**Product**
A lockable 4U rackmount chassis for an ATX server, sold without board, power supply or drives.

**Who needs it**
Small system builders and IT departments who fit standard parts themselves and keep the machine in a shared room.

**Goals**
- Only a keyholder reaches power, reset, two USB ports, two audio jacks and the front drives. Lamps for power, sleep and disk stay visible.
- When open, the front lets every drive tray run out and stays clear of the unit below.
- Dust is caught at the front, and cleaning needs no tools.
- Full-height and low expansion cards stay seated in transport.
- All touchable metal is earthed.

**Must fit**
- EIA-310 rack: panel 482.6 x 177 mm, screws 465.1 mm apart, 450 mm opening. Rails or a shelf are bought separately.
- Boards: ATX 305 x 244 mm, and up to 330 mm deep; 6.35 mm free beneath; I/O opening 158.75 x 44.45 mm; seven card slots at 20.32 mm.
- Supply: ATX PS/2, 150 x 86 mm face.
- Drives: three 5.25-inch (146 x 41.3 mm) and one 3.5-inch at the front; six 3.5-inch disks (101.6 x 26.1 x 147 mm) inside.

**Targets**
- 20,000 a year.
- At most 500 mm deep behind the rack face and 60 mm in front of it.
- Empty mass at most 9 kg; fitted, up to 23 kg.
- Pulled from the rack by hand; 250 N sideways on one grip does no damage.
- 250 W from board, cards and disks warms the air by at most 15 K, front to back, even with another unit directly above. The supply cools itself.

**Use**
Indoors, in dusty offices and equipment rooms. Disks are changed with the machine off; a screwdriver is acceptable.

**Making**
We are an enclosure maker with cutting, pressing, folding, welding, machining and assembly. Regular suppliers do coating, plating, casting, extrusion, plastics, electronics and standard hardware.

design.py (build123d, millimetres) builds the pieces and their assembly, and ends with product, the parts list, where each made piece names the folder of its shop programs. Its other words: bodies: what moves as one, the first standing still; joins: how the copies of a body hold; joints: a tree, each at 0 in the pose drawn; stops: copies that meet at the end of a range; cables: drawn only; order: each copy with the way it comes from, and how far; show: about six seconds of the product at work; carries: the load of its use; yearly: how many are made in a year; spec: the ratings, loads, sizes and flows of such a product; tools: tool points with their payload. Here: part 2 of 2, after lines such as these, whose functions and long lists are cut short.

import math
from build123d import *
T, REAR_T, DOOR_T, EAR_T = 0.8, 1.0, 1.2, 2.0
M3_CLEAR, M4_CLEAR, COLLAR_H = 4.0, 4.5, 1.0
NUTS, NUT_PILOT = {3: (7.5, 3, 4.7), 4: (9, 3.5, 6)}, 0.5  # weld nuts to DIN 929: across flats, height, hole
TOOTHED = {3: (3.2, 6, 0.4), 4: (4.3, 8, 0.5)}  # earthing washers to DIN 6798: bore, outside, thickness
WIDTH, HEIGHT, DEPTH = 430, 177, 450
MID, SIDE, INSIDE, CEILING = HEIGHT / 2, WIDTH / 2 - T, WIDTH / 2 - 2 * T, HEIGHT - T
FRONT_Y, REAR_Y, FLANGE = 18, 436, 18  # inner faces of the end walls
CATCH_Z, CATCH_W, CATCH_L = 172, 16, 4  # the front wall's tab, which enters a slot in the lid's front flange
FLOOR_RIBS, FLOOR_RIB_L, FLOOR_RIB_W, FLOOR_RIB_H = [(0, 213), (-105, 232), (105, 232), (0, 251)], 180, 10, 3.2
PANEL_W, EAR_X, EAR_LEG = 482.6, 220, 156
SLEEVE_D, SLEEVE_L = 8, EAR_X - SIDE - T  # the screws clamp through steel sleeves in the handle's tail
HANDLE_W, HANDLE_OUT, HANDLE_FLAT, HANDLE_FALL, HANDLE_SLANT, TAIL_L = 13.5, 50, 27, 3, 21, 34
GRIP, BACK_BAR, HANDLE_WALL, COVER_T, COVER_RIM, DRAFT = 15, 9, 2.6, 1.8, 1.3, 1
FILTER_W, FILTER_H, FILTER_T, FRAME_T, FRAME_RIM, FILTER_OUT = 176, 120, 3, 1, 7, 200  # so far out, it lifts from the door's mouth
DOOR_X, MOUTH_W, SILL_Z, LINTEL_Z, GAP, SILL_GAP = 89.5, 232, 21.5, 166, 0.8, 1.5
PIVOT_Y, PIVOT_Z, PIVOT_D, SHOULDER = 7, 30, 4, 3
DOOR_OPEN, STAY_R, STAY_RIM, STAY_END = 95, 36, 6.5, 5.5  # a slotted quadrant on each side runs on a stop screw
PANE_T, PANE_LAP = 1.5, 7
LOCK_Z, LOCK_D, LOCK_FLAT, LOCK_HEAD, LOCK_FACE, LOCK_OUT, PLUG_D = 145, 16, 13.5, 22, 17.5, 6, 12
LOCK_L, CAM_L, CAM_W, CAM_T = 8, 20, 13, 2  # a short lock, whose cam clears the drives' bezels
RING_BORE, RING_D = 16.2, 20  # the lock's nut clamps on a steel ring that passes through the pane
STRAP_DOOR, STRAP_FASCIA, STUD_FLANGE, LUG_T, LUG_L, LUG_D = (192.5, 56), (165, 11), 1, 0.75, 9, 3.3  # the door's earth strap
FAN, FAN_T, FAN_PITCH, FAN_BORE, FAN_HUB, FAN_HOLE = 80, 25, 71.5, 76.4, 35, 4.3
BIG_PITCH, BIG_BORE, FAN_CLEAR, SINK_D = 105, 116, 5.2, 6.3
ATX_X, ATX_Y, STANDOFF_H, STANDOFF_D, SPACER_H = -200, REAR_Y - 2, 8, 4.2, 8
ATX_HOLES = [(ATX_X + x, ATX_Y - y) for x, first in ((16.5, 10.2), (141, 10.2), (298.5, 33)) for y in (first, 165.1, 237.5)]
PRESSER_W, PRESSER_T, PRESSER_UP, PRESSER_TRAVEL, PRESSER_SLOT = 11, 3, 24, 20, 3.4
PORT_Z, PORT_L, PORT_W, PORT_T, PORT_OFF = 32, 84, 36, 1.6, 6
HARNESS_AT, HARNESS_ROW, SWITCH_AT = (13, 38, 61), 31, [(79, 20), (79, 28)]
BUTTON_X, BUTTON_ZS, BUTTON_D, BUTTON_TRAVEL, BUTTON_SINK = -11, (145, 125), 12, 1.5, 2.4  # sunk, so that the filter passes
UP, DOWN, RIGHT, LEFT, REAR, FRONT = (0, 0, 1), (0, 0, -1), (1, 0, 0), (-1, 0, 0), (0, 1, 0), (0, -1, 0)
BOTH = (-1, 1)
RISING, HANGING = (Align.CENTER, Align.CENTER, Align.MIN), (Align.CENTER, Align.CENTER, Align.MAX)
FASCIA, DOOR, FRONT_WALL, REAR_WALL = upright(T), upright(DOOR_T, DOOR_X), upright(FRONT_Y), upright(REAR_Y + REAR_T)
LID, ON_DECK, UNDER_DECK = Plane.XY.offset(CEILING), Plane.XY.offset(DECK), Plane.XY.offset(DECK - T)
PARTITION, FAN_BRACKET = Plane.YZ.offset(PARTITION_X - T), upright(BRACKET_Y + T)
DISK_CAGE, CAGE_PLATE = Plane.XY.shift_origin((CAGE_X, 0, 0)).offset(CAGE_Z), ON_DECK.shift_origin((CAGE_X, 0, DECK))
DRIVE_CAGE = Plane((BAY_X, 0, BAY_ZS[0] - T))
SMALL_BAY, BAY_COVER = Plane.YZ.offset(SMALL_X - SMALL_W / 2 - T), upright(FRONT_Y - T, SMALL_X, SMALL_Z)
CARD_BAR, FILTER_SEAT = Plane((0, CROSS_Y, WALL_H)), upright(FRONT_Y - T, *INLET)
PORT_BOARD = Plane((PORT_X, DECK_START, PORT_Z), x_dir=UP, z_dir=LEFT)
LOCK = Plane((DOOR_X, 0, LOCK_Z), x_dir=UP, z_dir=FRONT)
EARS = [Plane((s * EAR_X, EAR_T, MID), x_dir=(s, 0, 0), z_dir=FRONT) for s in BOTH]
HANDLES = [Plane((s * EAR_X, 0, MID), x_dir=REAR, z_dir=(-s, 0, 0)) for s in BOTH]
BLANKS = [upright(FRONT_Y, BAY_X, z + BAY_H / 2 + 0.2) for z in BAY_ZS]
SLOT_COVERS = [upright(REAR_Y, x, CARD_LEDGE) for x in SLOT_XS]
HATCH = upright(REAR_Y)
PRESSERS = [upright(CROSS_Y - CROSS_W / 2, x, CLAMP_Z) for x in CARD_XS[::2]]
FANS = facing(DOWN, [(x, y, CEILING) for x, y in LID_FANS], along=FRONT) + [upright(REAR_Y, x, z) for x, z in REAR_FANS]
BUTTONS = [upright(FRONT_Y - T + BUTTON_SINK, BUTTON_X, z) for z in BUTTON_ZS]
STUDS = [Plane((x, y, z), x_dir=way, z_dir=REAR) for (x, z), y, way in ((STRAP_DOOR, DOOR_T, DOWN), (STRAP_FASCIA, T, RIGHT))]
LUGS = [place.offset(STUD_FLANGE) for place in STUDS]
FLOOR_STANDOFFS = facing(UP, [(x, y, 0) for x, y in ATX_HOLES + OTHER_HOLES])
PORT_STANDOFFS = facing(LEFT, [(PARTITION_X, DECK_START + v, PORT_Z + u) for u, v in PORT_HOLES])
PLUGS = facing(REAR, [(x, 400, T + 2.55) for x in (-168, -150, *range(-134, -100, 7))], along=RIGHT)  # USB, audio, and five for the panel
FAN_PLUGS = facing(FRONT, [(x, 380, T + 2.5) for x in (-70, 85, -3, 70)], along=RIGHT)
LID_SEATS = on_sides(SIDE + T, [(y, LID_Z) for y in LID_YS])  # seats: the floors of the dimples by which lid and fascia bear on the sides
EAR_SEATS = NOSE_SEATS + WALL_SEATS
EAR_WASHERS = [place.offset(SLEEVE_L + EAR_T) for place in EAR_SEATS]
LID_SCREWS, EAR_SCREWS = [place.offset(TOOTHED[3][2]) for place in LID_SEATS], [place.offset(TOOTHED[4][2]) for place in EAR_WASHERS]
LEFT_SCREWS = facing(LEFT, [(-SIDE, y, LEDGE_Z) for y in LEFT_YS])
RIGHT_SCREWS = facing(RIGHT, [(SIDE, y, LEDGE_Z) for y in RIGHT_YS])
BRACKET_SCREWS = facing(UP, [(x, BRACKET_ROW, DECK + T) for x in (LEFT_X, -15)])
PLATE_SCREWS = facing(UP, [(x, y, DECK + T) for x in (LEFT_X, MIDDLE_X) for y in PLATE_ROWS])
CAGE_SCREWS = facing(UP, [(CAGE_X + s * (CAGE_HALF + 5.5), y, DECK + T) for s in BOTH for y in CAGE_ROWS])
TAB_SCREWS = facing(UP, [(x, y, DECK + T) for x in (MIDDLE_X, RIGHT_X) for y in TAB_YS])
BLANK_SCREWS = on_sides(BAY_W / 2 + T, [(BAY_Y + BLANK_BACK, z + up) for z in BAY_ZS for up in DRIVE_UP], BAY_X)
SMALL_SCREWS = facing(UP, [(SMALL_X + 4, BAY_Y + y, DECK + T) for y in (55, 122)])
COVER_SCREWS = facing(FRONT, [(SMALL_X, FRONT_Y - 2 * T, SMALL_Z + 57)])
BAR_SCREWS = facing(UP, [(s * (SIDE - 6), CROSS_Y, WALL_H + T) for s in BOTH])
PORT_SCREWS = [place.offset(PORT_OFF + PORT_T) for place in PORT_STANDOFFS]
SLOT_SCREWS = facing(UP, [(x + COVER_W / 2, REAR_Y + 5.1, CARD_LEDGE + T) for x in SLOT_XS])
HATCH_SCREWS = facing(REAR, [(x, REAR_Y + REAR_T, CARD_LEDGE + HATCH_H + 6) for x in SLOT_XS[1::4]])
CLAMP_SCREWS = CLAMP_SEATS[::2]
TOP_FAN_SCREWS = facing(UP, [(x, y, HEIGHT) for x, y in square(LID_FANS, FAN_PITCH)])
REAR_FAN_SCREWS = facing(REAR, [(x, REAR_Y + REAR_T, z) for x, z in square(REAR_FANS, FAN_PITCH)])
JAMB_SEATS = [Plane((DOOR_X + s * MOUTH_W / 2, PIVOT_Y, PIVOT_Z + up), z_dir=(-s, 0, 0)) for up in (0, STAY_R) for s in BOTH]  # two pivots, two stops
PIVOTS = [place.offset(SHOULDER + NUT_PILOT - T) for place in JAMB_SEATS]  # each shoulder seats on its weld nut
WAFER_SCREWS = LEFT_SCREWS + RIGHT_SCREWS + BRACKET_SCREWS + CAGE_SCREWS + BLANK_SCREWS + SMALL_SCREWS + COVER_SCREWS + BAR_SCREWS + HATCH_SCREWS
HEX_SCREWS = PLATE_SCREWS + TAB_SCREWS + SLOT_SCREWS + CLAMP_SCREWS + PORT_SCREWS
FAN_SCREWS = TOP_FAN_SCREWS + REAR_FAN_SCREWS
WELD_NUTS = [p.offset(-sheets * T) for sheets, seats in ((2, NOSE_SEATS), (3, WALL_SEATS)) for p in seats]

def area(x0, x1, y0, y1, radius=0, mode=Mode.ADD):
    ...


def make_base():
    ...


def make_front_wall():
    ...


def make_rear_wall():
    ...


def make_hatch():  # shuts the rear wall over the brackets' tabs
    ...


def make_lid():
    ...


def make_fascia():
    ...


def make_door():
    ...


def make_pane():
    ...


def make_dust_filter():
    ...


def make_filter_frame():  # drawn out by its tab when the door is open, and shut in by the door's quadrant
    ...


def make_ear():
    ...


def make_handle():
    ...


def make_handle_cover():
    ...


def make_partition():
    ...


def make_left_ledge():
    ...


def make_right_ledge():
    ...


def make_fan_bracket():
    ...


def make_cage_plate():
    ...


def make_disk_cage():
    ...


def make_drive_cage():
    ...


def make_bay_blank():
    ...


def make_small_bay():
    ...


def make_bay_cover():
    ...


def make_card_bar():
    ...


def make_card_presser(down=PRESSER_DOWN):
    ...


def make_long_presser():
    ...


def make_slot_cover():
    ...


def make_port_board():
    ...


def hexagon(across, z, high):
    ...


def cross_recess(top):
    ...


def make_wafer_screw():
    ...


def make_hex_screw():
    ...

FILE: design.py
def make_ear_screw():
    with BuildPart() as screw:
        Cylinder(3.8, 2.2, align=RISING)
        fillet(screw.edges().sort_by(Axis.Z)[-1], 1.9)
        Cylinder(2, 14, align=HANGING)
        add(hexagon(2.5, 0.9, 2), mode=Mode.SUBTRACT)
    return screw.part

def make_fan_screw():
    with BuildPart() as screw:
        Cone(2.4, SINK_D / 2, SINK_D / 2 - 2.4, align=HANGING)
        Cylinder(2.4, 9, align=HANGING)
        cross_recess(0)
    return screw.part


def make_shoulder_screw():
    with BuildPart() as screw:
        Cylinder(3.5, 3, align=RISING)
        Cylinder(PIVOT_D / 2, SHOULDER, align=HANGING)
        Cylinder(1.5, SHOULDER + 4, align=HANGING)
        add(hexagon(2, 1.5, 2), mode=Mode.SUBTRACT)
    return screw.part


def make_weld_nut(size=4):
    across, high, hole = NUTS[size]
    with BuildPart() as weld_nut:
        add(hexagon(across, 0, NUT_PILOT - high))
        Cylinder(hole / 2 - 0.1, NUT_PILOT, align=RISING)
        Cylinder(size / 2, 2 * high, mode=Mode.SUBTRACT)
    return weld_nut.part


def make_jamb_nut():
    return make_weld_nut(3)


def ring(bore, outside, high):
    with BuildPart() as part:
        Cylinder(outside / 2, high, align=RISING)
        Hole(bore / 2)
    return part.part


def make_sleeve():
    return ring(4.3, SLEEVE_D, SLEEVE_L)


def make_pivot_washer():  # ISO 7092: thinner than the gap, which leaves room for the powder coat on jamb and door
    return ring(4.3, 8, 0.5)


def make_wave_washer():  # drawn flat
    return ring(4.3, 9, 0.5)


def make_toothed_washer(size=3):  # teeth pressed flat
    return ring(*TOOTHED[size])


def make_ear_washer():
    return make_toothed_washer(4)


def make_earth_stud():
    with BuildPart() as stud:
        Cylinder(2.25, STUD_FLANGE, align=RISING)
        Cylinder(1.5, 6, align=RISING)
    return stud.part


def make_earth_lug():
    with BuildPart() as lug:
        add(ring(3.2, 5.7, LUG_T))
        with BuildSketch():
            area(2, 4.8, -1.4, 1.4)
        extrude(amount=LUG_T)
        with Locations(Plane((4.2, 0, LUG_D / 2), z_dir=RIGHT)):
            add(ring(LUG_D - 2 * LUG_T, LUG_D, LUG_L - 4.2))
    return lug.part


def make_earth_nut():
    return nut(5.5, 3, 2.4, 2.4)


def make_standoff(high=STANDOFF_H):
    with BuildPart() as standoff:
        Cylinder(STANDOFF_D / 2, high, align=RISING)
        Cylinder(STANDOFF_D / 2 + 0.05, T, align=RISING)
        Cylinder(1.5, high, align=RISING, mode=Mode.SUBTRACT)
    return standoff.part


def make_short_standoff():
    return make_standoff(PORT_OFF)


def make_spacer():
    with BuildPart() as spacer:
        add(hexagon(5.5, 0, SPACER_H))
        Cylinder(1.5, 6, align=HANGING)
        with Locations((0, 0, SPACER_H)):
            Hole(1.5, 4.5)
    return spacer.part


def nut(across, bore, z, high):
    with BuildPart() as part:
        add(hexagon(across, z, -high))
        Cylinder(bore / 2, 20, mode=Mode.SUBTRACT)
    return part.part


def make_lock_barrel():
    with BuildPart() as barrel:
        Cylinder(LOCK_D / 2, LOCK_L, align=HANGING)
        Box(LOCK_HEAD, LOCK_FLAT, 2 * LOCK_L, mode=Mode.INTERSECT)
        Cone(LOCK_HEAD / 2, LOCK_FACE / 2, LOCK_OUT, align=RISING)
        fillet(barrel.edges().sort_by(Axis.Z)[-1], 1)
        Cylinder(PLUG_D / 2 + 0.05, 4 * LOCK_L, mode=Mode.SUBTRACT)
    return barrel.part


def make_lock_plug():
    root = -LOCK_L - 0.2
    with BuildPart() as plug:
        with Locations((0, 0, LOCK_OUT)):
            Cylinder(PLUG_D / 2, LOCK_OUT - root, align=HANGING)
            Box(8, 1.8, 24, mode=Mode.SUBTRACT)  # keyway
            Hole(2.2, 1)
        with Locations((0, 0, root)):
            Box(6, 6, CAM_T, align=HANGING)  # the square that drives the cam
    return plug.part


def make_lock_cam():
    root = -LOCK_L - 0.2
    with BuildPart() as cam:
        with BuildSketch(Plane.XY.offset(root)):
            area(-CAM_W / 2, CAM_L, -CAM_W / 2, CAM_W / 2, 5)
            Rectangle(6, 6, mode=Mode.SUBTRACT)
        extrude(amount=-CAM_T)
        add(hexagon(9, root - CAM_T, -2.5))  # its screw, drawn in one with it
    return cam.part


def make_lock_nut():
    return nut(19, LOCK_D, -DOOR_T - PANE_T, 2.5)


def make_lock_ring():
    return ring(RING_BORE, RING_D, PANE_T)

def make_button_body():
    with BuildPart() as body:
        Cylinder(7, 1.5, align=RISING)
        chamfer(body.edges().sort_by(Axis.Z)[-1], 0.8)
        Cylinder(BUTTON_D / 2, 12, align=HANGING)
        Cylinder(5, 18, align=HANGING)
        with Locations((-2.5, 0, -18), (2.5, 0, -18)):
            Box(0.5, 2.2, 5, align=HANGING)
        with Locations((0, 0, 1.5)):
            Hole(4.6, 2.6 + BUTTON_TRAVEL)
    return body.part


def make_button():
    with BuildPart() as button:
        with Locations((0, 0, -1)):
            Cylinder(4.5, 2.8, align=RISING)
        fillet(button.edges().sort_by(Axis.Z)[-1], 0.25)
    return button.part


def make_button_nut():
    return nut(14, BUTTON_D, -T, 3)

def make_fan_frame():
    with BuildPart() as frame:
        with BuildSketch(Plane.XY, Plane.XY.offset(FAN_T - 4)):
            RectangleRounded(FAN, FAN, 3.5)
        extrude(amount=4)
        Cylinder(FAN / 2 - 0.2, FAN_T, align=RISING)
        Cylinder(FAN_BORE / 2, FAN_T, align=RISING, mode=Mode.SUBTRACT)
        Cylinder(FAN_HUB / 2, 3, align=RISING)
        for turn in (0, 90):
            Box(FAN_BORE + 1, 4, 3, rotation=(0, 0, turn), align=RISING)
        with GridLocations(FAN_PITCH, FAN_PITCH, 2, 2):
            Cylinder(FAN_HOLE / 2, FAN_T, align=RISING, mode=Mode.SUBTRACT)
    return frame.part


def make_fan_rotor():
    low, high = 3.4, FAN_T - 0.5
    with BuildPart() as rotor:
        with Locations((0, 0, (low + high) / 2)):
            with PolarLocations(FAN_BORE / 3, 7):
                Box(FAN_BORE / 3, 24, 1.2, rotation=(45, 0, 0))  # flat blades
            Cylinder(FAN_BORE / 2 - 1, high - low, mode=Mode.INTERSECT)
            Cylinder(FAN_HUB / 2, high - low)
    return rotor.part


def plug(ways, rows, key=None):
    """A crimp housing for a 2.54 mm pin header. key: the way that is blocked, counted from the wires' side as the header's pins are from above."""
    with BuildPart() as housing:
        Box(2.54 * ways, 5.1 if rows == 2 else 5, 14, align=RISING)
        with Locations(*[Pos(0, 0, 14) * Rot(180, 0, 0) * way for pin, way in enumerate(GridLocations(2.54, 2.54, ways, rows).local_locations, 1) if pin != key]):
            Box(1, 1, 6, align=RISING, mode=Mode.SUBTRACT)
    return housing.part


def make_header_plug():  # USB 2.0
    return plug(5, 2, key=9)


def make_audio_plug():  # HD Audio
    return plug(5, 2, key=8)


def make_panel_plug():  # one for each lamp and each button
    return plug(1, 2)


def make_fan_plug():
    return plug(3, 1)


if __name__ == "__main__":
    ear, handle, handle_cover, blank, slot_cover, presser = make_ear(), make_handle(), make_handle_cover(), make_bay_blank(), make_slot_cover(), make_card_presser()
    wafer_screw, hex_screw, ear_screw, fan_screw, shoulder_screw = make_wafer_screw(), make_hex_screw(), make_ear_screw(), make_fan_screw(), make_shoulder_screw()
    standoff, spacer, fan_frame, fan_rotor = make_standoff(), make_spacer(), make_fan_frame(), make_fan_rotor()
    assembly = Compound(children=[
        Location() * make_base(),  # Base-1
        FRONT_WALL.location * make_front_wall(),  # Front wall-1
        REAR_WALL.location * make_rear_wall(),  # Rear wall-1
        PARTITION.location * make_partition(),  # Partition-1
        HATCH.location * make_hatch(),  # Hatch-1
        LID.location * make_lid(),  # Lid-1
        FASCIA.location * make_fascia(),  # Fascia-1
        DOOR.location * make_door(),  # Door-1
        DOOR.offset(-PANE_T).location * make_pane(),  # Pane-1
        FILTER_SEAT.location * make_dust_filter(),  # Dust filter-1
        FILTER_SEAT.offset(FILTER_T).location * make_filter_frame(),  # Filter frame-1
        *[place.location * ear for place in EARS],  # Ear
        *[place.location * handle for place in HANDLES],  # Handle
        *[place.offset(HANDLE_W - COVER_T).location * handle_cover for place in HANDLES],  # Handle cover
        UNDER_DECK.location * make_left_ledge(),  # Left ledge-1
        UNDER_DECK.location * make_right_ledge(),  # Right ledge-1
        FAN_BRACKET.location * make_fan_bracket(),  # Fan bracket-1
        CAGE_PLATE.location * make_cage_plate(),  # Cage plate-1
        DISK_CAGE.location * make_disk_cage(),  # Disk cage-1
        DRIVE_CAGE.location * make_drive_cage(),  # Drive cage-1
        *[place.location * blank for place in BLANKS],  # Bay blank
        SMALL_BAY.location * make_small_bay(),  # Small bay-1
        BAY_COVER.location * make_bay_cover(),  # Bay cover-1
        CARD_BAR.location * make_card_bar(),  # Card bar-1
        *[place.location * presser for place in PRESSERS[:5]],  # Card presser
        *[place.location * make_long_presser() for place in PRESSERS[5:]],  # Long presser
        *[place.location * slot_cover for place in SLOT_COVERS],  # Slot cover
        PORT_BOARD.location * make_port_board(),  # Port board-1
        LOCK.location * make_lock_barrel(),  # Lock barrel-1
        LOCK.location * make_lock_plug(),  # Lock plug-1
        LOCK.location * make_lock_cam(),  # Lock cam-1
        LOCK.location * make_lock_nut(),  # Lock nut-1
        LOCK.offset(-DOOR_T - PANE_T).location * make_lock_ring(),  # Lock ring-1
        *[place.location * make_button_body() for place in BUTTONS],  # Button body
        *[place.location * make_button() for place in BUTTONS],  # Button
        *[place.location * make_button_nut() for place in BUTTONS],  # Button nut
        *[place.location * fan_frame for place in FANS],  # Fan frame
        *[place.location * fan_rotor for place in FANS],  # Fan rotor
        PLUGS[0].location * make_header_plug(),  # Header plug-1
        PLUGS[1].location * make_audio_plug(),  # Audio plug-1
        *[place.location * make_panel_plug() for place in PLUGS[2:]],  # Panel plug
        *[place.location * make_fan_plug() for place in FAN_PLUGS],  # Fan plug
        *[place.location * standoff for place in FLOOR_STANDOFFS],  # Standoff
        *[place.location * make_short_standoff() for place in PORT_STANDOFFS],  # Short standoff
        *[Location((x, y, STANDOFF_H)) * spacer for x, y in ATX_HOLES],  # Board spacer
        *[place.location * wafer_screw for place in WAFER_SCREWS],  # Wafer screw
        *[place.location * wafer_screw for place in LID_SCREWS],  # Lid screw
        *[place.location * hex_screw for place in HEX_SCREWS],  # Hex screw
        *[place.location * ear_screw for place in EAR_SCREWS],  # Ear screw
        *[place.location * fan_screw for place in FAN_SCREWS],  # Fan screw
        *[place.location * shoulder_screw for place in PIVOTS],  # Shoulder screw
        *[place.location * make_weld_nut() for place in WELD_NUTS],  # Weld nut
        *[place.offset(-T).location * make_jamb_nut() for place in JAMB_SEATS],  # Jamb nut
        *[place.location * make_pivot_washer() for place in JAMB_SEATS[:2]],  # Pivot washer
        *[place.offset(GAP + DOOR_T).location * make_wave_washer() for place in JAMB_SEATS[:2]],  # Wave washer
        *[place.location * make_sleeve() for place in EAR_SEATS],  # Sleeve
        *[place.location * make_ear_washer() for place in EAR_WASHERS],  # Ear washer
        *[place.location * make_toothed_washer() for place in LID_SEATS + [lug.offset(LUG_T) for lug in LUGS]],  # Toothed washer
        *[place.location * make_earth_stud() for place in STUDS],  # Earth stud
        *[place.location * make_earth_lug() for place in LUGS],  # Earth lug
        *[place.offset(LUG_T + TOOTHED[3][2]).location * make_earth_nut() for place in LUGS],  # Earth nut
    ])


def made(name, material="steel DC01", finish="#2b2b2d paint", **more):
    return {name: {"folder": name.lower().replace(" ", "_"), "material": material, "finish": finish, **more}}


def bought(name, what, material, finish, grams, *threads):
    return {name: {"bought": what, "material": material, "finish": finish, "grams": grams, "threads": list(threads)}}


def thread(male, d, pitch, start, end):
    return {"male": male, "d": d, "pitch": pitch, "from": [0, 0, start], "to": [0, 0, end]}


def tapped(frame, screws, grip):
    return [{**thread(False, 3, 0.5, 0, 0), "from": list(frame.to_local_coords(p.offset(-grip).origin)),
             "to": list(frame.to_local_coords(p.offset(-grip - T - COLLAR_H).origin))} for p in screws]


def copies(name, count):
    return [f"{name}-{i + 1}" for i in range(count)]


def put(names, way, travel=200):
    return {"put": names, "from": list(way), "travel": travel}


def drive(screws):
    """A step for each of these screws, along its axis."""
    kinds = {"Wafer screw": WAFER_SCREWS, "Hex screw": HEX_SCREWS, "Ear screw": EAR_SCREWS, "Lid screw": LID_SCREWS, "Fan screw": FAN_SCREWS, "Shoulder screw": PIVOTS}
    return [put([f"{name}-{kind.index(p) + 1}"], p.z_dir, 50 if p in PORT_SCREWS else 13) for p in screws for name, kind in kinds.items() if p in kind]


def joint(name, kind, place, way, span=None, on="case", **more):
    return {"name": name, "type": kind, "on": on, "moves": name, "at": list(place), "axis": list(way), **({"range": span} if span else {}), **more}


def slip_on(name, seats):
    """A step for each washer or sleeve, along its axis."""
    return [put([copy], p.z_dir, 13) for copy, p in zip(copies(name, len(seats)), seats)]


def lead(d, finish, *points):
    return {"d": d, "finish": finish, "through": [["case", list(point), list(way)] for point, way in points]}


def on_board(u, v, high):
    return PORT_BOARD.from_local_coords((u, v, PORT_T + high))


STEEL = ("Base", "Front wall", "Rear wall", "Partition", "Hatch", "Lid", "Fascia", "Door", "Ear", "Left ledge", "Right ledge", "Fan bracket",
         "Cage plate", "Drive cage", "Bay blank", "Small bay", "Bay cover", "Card bar")
CAM_LOCK = "cam lock 16 x 8, cam 20, raised head, 2 keys that come out both locked and open"
PUSH_BUTTON = "momentary push button for a 12 mm hole, 36 V 2 A"
CASE_FAN = "axial fan 80 x 80 x 25, 12 V 4.1 W, 102 m3/h (60 CFM), 100 Pa"
# Place on the board, x on the floor, y beside the cage, thickness: USB, audio, and the panel's five twisted pairs
HARNESS = [(HARNESS_AT[0], -95, 57, 3.5, "black rubber"), (HARNESS_AT[1], -78, 63, 3.5, "black rubber"),
           *[(HARNESS_AT[2] - 8 + 4 * i, -42 + 4 * i, 68 + 2 * i, 1.8, f"{colour} plastic") for i, colour in enumerate(("green", "yellow", "red", "orange", "blue"))]]
BUTTON_NAMES, SIDE_NUTS, JAMB_NUTS = ("power", "reset"), copies("Weld nut", len(WELD_NUTS)), copies("Jamb nut", len(JAMB_SEATS))
FINGERS = copies("Card presser", 5) + copies("Long presser", len(PRESSERS) - 5)
CLAMPS = [f"Hex screw-{HEX_SCREWS.index(p) + 1}" for p in CLAMP_SCREWS]

product = {
    "name": "4U rackmount ATX server chassis",
    "yearly": 20000,
    "pieces": {
        **{name: entry for piece in STEEL for name, entry in made(piece).items()},
        **made("Disk cage", threads=tapped(DISK_CAGE, CAGE_SCREWS, T)),
        **made("Slot cover", finish="zinc steel"),
        **made("Handle", "ABS", "#1c1c1e plastic"),
        **made("Handle cover", "ABS", "#1c1c1e plastic"),
        **made("Card presser", "PA6", "white plastic"),
        **made("Long presser", "PA6", "white plastic"),
        **made("Pane", "PC", "#0c0c0e plastic"),
        **made("Dust filter", "foam", "black foam"),
        **made("Filter frame", "PC", "black plastic", flexible=True),
        **made("Port board", "FR4", "green plastic"),
        **bought("Lock barrel", CAM_LOCK, "zinc die-cast", "chrome", 13, thread(True, LOCK_D, 1, 0, -LOCK_L)),
        **bought("Lock plug", CAM_LOCK, "zinc die-cast", "chrome", 10),
        **bought("Lock cam", CAM_LOCK, "zinc steel", "zinc steel", 6),
        **bought("Lock nut", CAM_LOCK, "zinc steel", "zinc steel", 2.2, thread(False, LOCK_D, 1, -DOOR_T - PANE_T, -DOOR_T - PANE_T - 2.5)),
        **bought("Lock ring", "flat ring 16 x 20 x 1.5, steel", "steel", "zinc steel", 1.3),
        **bought("Button body", PUSH_BUTTON, "stainless steel 304", "stainless steel", 5, thread(True, BUTTON_D, 0.75, 0, -12)),
        **bought("Button", PUSH_BUTTON, "stainless steel 304", "stainless steel", 0.8),
        **bought("Button nut", PUSH_BUTTON, "nickel brass", "nickel", 1.1, thread(False, BUTTON_D, 0.75, -T, -T - 3)),
        **bought("Fan frame", CASE_FAN, "pbt, glass-filled", "black plastic", 43.5),
        **bought("Fan rotor", CASE_FAN, "pbt, glass-filled, on a steel ring magnet", "black plastic", 30),
        **bought("Header plug", "USB header plug 2 x 5, 2.54 mm, way 9 blocked, crimped", "PA6", "black plastic", 1.5),
        **bought("Audio plug", "HD Audio header plug 2 x 5, 2.54 mm, way 8 blocked, crimped", "PA6", "black plastic", 1.5),
        **bought("Panel plug", "header plug 1 x 2, 2.54 mm, crimped", "PA6", "black plastic", 0.3),
        **bought("Fan plug", "fan plug 1 x 3, 2.54 mm, crimped", "PA6", "white plastic", 0.7),
        **bought("Standoff", "self-clinching standoff M3 x 8 for thin sheet, from 0.6 mm", "steel", "#2b2b2d paint", 0.5, thread(False, 3, 0.5, STANDOFF_H, 0)),
        **bought("Short standoff", "self-clinching standoff M3 x 6 for thin sheet, from 0.6 mm", "steel", "#2b2b2d paint", 0.4, thread(False, 3, 0.5, PORT_OFF, 0)),
        **bought("Board spacer", "main board spacer M3, 8 high, brass", "brass", "brass", 1.9,
                 thread(True, 3, 0.5, 0, -6), thread(False, 3, 0.5, SPACER_H, SPACER_H - 4.5)),
        **bought("Wafer screw", "wafer head screw M3 x 4, cross recess, nickel", "steel", "nickel", 0.5, thread(True, 3, 0.5, 0, -4)),
        **bought("Lid screw", "wafer head screw M3 x 4, cross recess, black", "steel", "blackened steel", 0.5, thread(True, 3, 0.5, 0, -4)),
        **bought("Hex screw", "hexagon washer head case screw M3 x 6, cross recess", "steel", "nickel", 1, thread(True, 3, 0.5, 0, -6)),
        "Ear screw": {"bought": "ISO7380 M4x14", "finish": "blackened steel"},
        **bought("Fan screw", "self-tapping fan screw 4.8 x 9, countersunk", "steel", "nickel", 1.3, thread(True, 4.8, -1.8, -T, -9)),
        **bought("Shoulder screw", "shoulder screw 4 x 3, M3 x 4, hexagon socket, with locking patch", "steel", "blackened steel", 1.3,
                 thread(True, 3, 0.5, -SHOULDER, -SHOULDER - 4)),
        **bought("Weld nut", "hexagon weld nut M4, DIN 929, unplated", "steel", "#2b2b2d paint", 1.3, thread(False, 4, 0.7, NUT_PILOT, NUT_PILOT - NUTS[4][1])),
        **bought("Jamb nut", "hexagon weld nut M3, DIN 929, unplated", "steel", "#2b2b2d paint", 0.8, thread(False, 3, 0.5, NUT_PILOT, NUT_PILOT - NUTS[3][1])),
        **bought("Pivot washer", "small plain washer M4, ISO 7092, 4.3 x 8 x 0.5", "steel", "zinc steel", 0.14),
        "Wave washer": {"bought": "DIN137 M4"},
        **bought("Sleeve", "round spacer M4 x 5, bore 4.3, outside 8, steel", "steel", "zinc steel", 1.4),
        **bought("Ear washer", "toothed lock washer M4, DIN 6798 A", "spring steel", "zinc steel", 0.1),
        **bought("Toothed washer", "toothed lock washer M3, DIN 6798 A", "spring steel", "zinc steel", 0.06),
        **bought("Earth stud", "weld stud M3 x 6, ISO 13918 PT, steel 4.8, copper plated", "mild steel S235", "copper plated steel", 0.35, thread(True, 3, 0.5, 2, 6)),
        **bought("Earth lug", "crimp ring terminal M3, bare, 0.5-1.5 mm2", "copper, tinned", "tin", 0.4),
        "Earth nut": {"bought": "ISO4032 M3"},
    },
    "bodies": {
        "case": ["Base-1"],
        "door": ["Door-1", "Pane-1", "Lock barrel-1", "Lock ring-1", "Lock nut-1", "Earth stud-1", "Earth lug-1", "Toothed washer-5", "Earth nut-1"],
        "lock": ["Lock plug-1", "Lock cam-1"],
        "filter": ["Dust filter-1", "Filter frame-1"],
        **{name: [f"Button-{i}"] for i, name in enumerate(BUTTON_NAMES, 1)},
        **{f"fan {i}": [name] for i, name in enumerate(copies("Fan rotor", len(FANS)), 1)},
        **{f"presser {i}": [name] for i, name in enumerate(FINGERS, 1)},
    },
    "joins": [
        *[[name, "Base-1", "weld"] for name in ("Front wall-1", "Rear wall-1", "Partition-1")],  # spot welds through the flanges
        ["Partition-1", "Front wall-1", "weld"],
        *[[name, "Base-1" if name in SIDE_NUTS[:4] else "Front wall-1", "weld"] for name in SIDE_NUTS],  # projection welds
        *[[name, "Fascia-1", "weld"] for name in JAMB_NUTS],  # projection welds
        ["Earth stud-1", "Door-1", "weld"], ["Earth stud-2", "Fascia-1", "weld"],  # capacitor discharge
        *[[name, "Base-1", "press"] for name in copies("Standoff", len(FLOOR_STANDOFFS))],  # clinched
        *[[name, "Partition-1", "press"] for name in copies("Short standoff", len(PORT_STANDOFFS))],  # clinched
        *[[f"Handle cover-{i}", f"Handle-{i}", "glue"] for i in (1, 2)],
        ["Pane-1", "Door-1", "glue"],  # elastic tape; the corners of the lock's nut also hold it
        ["Dust filter-1", "Filter frame-1", "glue"],  # round the rim
    ],
    "joints": [
        joint("door", "hinge", (DOOR_X, PIVOT_Y, PIVOT_Z), RIGHT, [0, DOOR_OPEN], after={"lock": 90}, holds_by=["Wave washer-1", "Door-1"]),
        joint("lock", "hinge", LOCK.origin, FRONT, [0, 90], on="door", holds_by=["Lock plug-1", "Lock barrel-1"]),
        joint("filter", "slide", FILTER_SEAT.origin, RIGHT, [0, FILTER_OUT], after={"lock": 90, "door": DOOR_OPEN}, comes_out=True),
        *[joint(name, "slide", place.origin, REAR, [0, BUTTON_TRAVEL]) for name, place in zip(BUTTON_NAMES, BUTTONS)],  # their own springs return them
        *[joint(f"fan {i}", "hinge", place.origin, place.z_dir) for i, place in enumerate(FANS, 1)],
        *[joint(f"presser {i}", "slide", place.origin, DOWN, [0, PRESSER_TRAVEL], holds_by=[screw, name])
          for i, (place, screw, name) in enumerate(zip(PRESSERS, CLAMPS, FINGERS), 1)],
    ],
    "stops": [
        {"joint": "door", "at": 0, "between": ["Door-1", "Fascia-1"]},
        *[{"joint": "door", "at": DOOR_OPEN, "between": ["Door-1", f"Shoulder screw-{i}"]} for i in (3, 4)],
        {"joint": "filter", "at": 0, "between": ["Filter frame-1", "Front wall-1"]},
    ],

    "cables": [
        # Each harness has a plug on the port board too, and is long enough for the main board's far corner
        *[lead(d, finish, (on_board(u, HARNESS_ROW, 1), LEFT), ((-15, y, PORT_Z + u - 10), DOWN), ((-15, y, 24), DOWN), ((x, y + 35, T + d / 2), REAR),
               *[((end.origin.X, rib, FLOOR_RIB_H + d), REAR) for _, rib in FLOOR_RIBS[::3]], (end.origin, REAR))
          for end, (u, x, y, d, finish) in zip(PLUGS, HARNESS)],
        *[lead(1.2, "red plastic", (place.from_local_coords((s * 2.5, 0, -22)), REAR), (on_board(u + s, v, 0), RIGHT))
          for place, (u, v) in zip(BUTTONS, SWITCH_AT) for s in BOTH],
        # To the 3-pin fan header: ground in way 1, +12 V in the middle way, way 3 empty
        *[lead(1.4, finish, (fan.from_local_coords((s * 0.7, -FAN / 2, 1.5)), -fan.y_dir), (end.origin + ((s - 1) * 1.27, 0, 0), FRONT))
          for fan, end in zip(FANS, FAN_PLUGS) for s, finish in zip(BOTH, ("black plastic", "red plastic"))],
        # The earth strap, 1.5 mm2, loops behind the door's lower lip
        {"d": 1.8, "finish": "green plastic", "through": [
            ["door", list(LUGS[0].from_local_coords((LUG_L, 0, LUG_D / 2))), list(DOWN)], ["door", [STRAP_DOOR[0] + 2, 9, PIVOT_Z - 2], [0, 1, -1]],
            ["case", [STRAP_DOOR[0] + 2, FRONT_Y - 2.2, SILL_Z], list(DOWN)], ["case", list(LUGS[1].from_local_coords((LUG_L, 0, LUG_D / 2))), list(LEFT)]]},
    ],
    "order": [
        put(["Base-1"], UP), put(SIDE_NUTS[:2], RIGHT, 15), put(SIDE_NUTS[2:4], LEFT, 15),
        put(copies("Standoff", len(FLOOR_STANDOFFS)), DOWN, 15),
        {"group": "partition", "steps": [put(["Partition-1"], UP), put(copies("Short standoff", len(PORT_STANDOFFS)), RIGHT, 15)]},
        {"group": "front wall", "steps": [put(["Front wall-1"], UP), put(SIDE_NUTS[4:6], RIGHT, 15), put(SIDE_NUTS[6:], LEFT, 15)]},
        put(["@front wall"], UP), {"put": ["@partition"], "path": [[0, 10, 0], [0, 0, 200]]}, put(["Rear wall-1"], REAR, 40),
        # The welded frame, with its nuts and standoffs, is coated here
        put(["Left ledge-1"], RIGHT, 30), put(["Right ledge-1"], LEFT, 30), *drive(LEFT_SCREWS + RIGHT_SCREWS),
        {"put": ["Port board-1"], "path": [[0, 2, 0], [-3, 0, 0], [0, 200, 0], [0, 0, 160]]}, *drive(PORT_SCREWS),
        *[step for i in (1, 2) for step in (put([f"Button body-{i}", f"Button-{i}"], FRONT, 30), put([f"Button nut-{i}"], REAR))],
        put(["Header plug-1", "Audio plug-1", *copies("Panel plug", len(PLUGS) - 2)], UP),  # crimped on the harnesses beforehand
        {"put": ["Bay cover-1"], "path": [[0, 0, 4], [0, -20, 0]]}, *drive(COVER_SCREWS),
        *[{"put": [name], "path": [[0, 0, 10], [0, -1, 0], [0, 0, 7], [0, -20, 0], [0, 0, 180]]} for name in copies("Slot cover", len(SLOT_COVERS))], *drive(SLOT_SCREWS),
        put(["Hatch-1"], FRONT, 20), *drive(HATCH_SCREWS),
        *[put([f"Fan frame-{i}", f"Fan rotor-{i}"], FRONT, 30) for i in (3, 4)], *drive(REAR_FAN_SCREWS),
        put(copies("Board spacer", len(ATX_HOLES)), UP),
        {"group": "filter", "steps": [put(["Filter frame-1"], UP), put(["Dust filter-1"], REAR, 20)]},
        {"put": ["@filter"], "path": [[FILTER_OUT, 0, 0], [0, -40, 0]]},
        # Door and fascia are coated once their studs and nuts are welded on
        {"group": "door", "steps": [put(["Door-1"], UP), put(["Earth stud-1"], REAR, 20), put(["Pane-1"], REAR, 20),
                                    put(["Lock barrel-1", "Lock plug-1"], FRONT, 30), put(["Lock ring-1"], REAR, 20), put(["Lock nut-1"], REAR, 20)]},
        {"group": "front", "steps": [
            put(["Fascia-1"], UP), put(["Earth stud-2"], REAR, 20),
            *[{"put": [name], "path": [list(-p.z_dir), [0, 40, 0]]} for name, p in zip(JAMB_NUTS, JAMB_SEATS)],
            {"put": ["@door"], "path": [[0, -30, 0], [0, 0, 3], [0, -30, 0]]},
            put(copies("Pivot washer", 2), REAR, 50), *slip_on("Wave washer", JAMB_SEATS[:2]), *drive(PIVOTS),
            put(copies("Earth lug", 2), REAR, 20), put(["Toothed washer-5", "Toothed washer-6"], REAR, 20), put(copies("Earth nut", 2), REAR, 20),
            put(["Lock cam-1"], REAR, 20)]},
        put(["@front"], FRONT, 60),
        *[step for i, way in ((1, LEFT), (2, RIGHT)) for step in (
            {"group": f"handle {i}", "steps": [put([f"Handle-{i}"], UP), put([f"Handle cover-{i}"], -Vector(way), 20)]},
            put([f"@handle {i}"], way, 30))],
        *slip_on("Sleeve", EAR_SEATS), put(["Ear-1"], LEFT, 30), put(["Ear-2"], RIGHT, 30), *slip_on("Ear washer", EAR_WASHERS), *drive(EAR_SCREWS),
        {"group": "drive cage", "steps": [put(["Drive cage-1"], UP), put(copies("Bay blank", len(BLANKS)), FRONT, 40), *drive(BLANK_SCREWS),
                                          put(["Small bay-1"], LEFT, 40), *drive(SMALL_SCREWS)]},
        {"put": ["@drive cage"], "path": [[0, 8, 0], [0, 0, 160]]}, *drive(TAB_SCREWS),
        put(["Fan bracket-1"], UP), *drive(BRACKET_SCREWS),
        {"group": "disk cage", "steps": [put(["Disk cage-1"], UP), put(["Cage plate-1"], UP, 20), *drive(CAGE_SCREWS)]},
        put(["@disk cage"], UP), *drive(PLATE_SCREWS),
        {"group": "bar", "steps": [put(["Card bar-1"], UP), put(FINGERS, FRONT, 20), *drive(CLAMP_SCREWS)]},
        put(["@bar"], UP), *drive(BAR_SCREWS),
        {"group": "lid", "steps": [put(["Lid-1"], UP), *[put([f"Fan frame-{i}", f"Fan rotor-{i}"], DOWN, 30) for i in (1, 2)], *drive(TOP_FAN_SCREWS)]},
        put(copies("Fan plug", len(FANS)), UP),  # they come on the fans' leads
        {"put": ["@lid"], "path": [[0, CATCH_L + 1, 0], [0, 0, 40]]}, *slip_on("Toothed washer", LID_SEATS), *drive(LID_SCREWS),
    ],
    "show": [
        {"move": {"lock": 90}, "seconds": 0.7},
        {"move": {"door": DOOR_OPEN}, "seconds": 1.2},
        {"move": {"power": BUTTON_TRAVEL}, "seconds": 0.3},
        {"move": {"power": 0}, "light": True, "seconds": 0.3},
        {"move": {f"fan {i + 1}": 1440 for i in range(len(FANS))}, "seconds": 1.8, "steady": True},  # fans and lamps are fed by the user's main board
        {"move": {"door": 0}, "seconds": 1.2},
        {"move": {"lock": 0}, "seconds": 0.6},
    ],
    "carries": [{"on": ["Base-1"], "newtons": 80}, {"on": ["Disk cage-1"], "newtons": 42}, {"on": ["Drive cage-1"], "newtons": 30}],
    "spec": {
        "size": [PANEL_W, DEPTH + HANDLE_OUT, HEIGHT],
        "mates": [["Ear-2", "rack 19 4U"], ["Fan bracket-1", "fan 120 seat"], ["Lid-1", "fan 80 seat"], ["Slot cover-1", "PCIe bracket"], ["Small bay-1", "drive 3.5 bay"]],
        "swap": {"pull": list(FRONT), "grip": "Handle-1", "tools": True},
        "air": {"in": list(FRONT), "watts": 250, "rise": 15},  # board, cards and disks; the supply has its own fan
        "volts": 12, "watts": 16.4,
        "loads": [*[{"on": f"Handle-{i}", "newtons": 115, "way": list(FRONT)} for i in (1, 2)],  # fully fitted, 23 kg
                  {"on": "Handle-2", "newtons": 250, "way": list(RIGHT), "at": [EAR_X - HANDLE_W, GRIP / 2 - HANDLE_OUT, MID]}],
    },
}
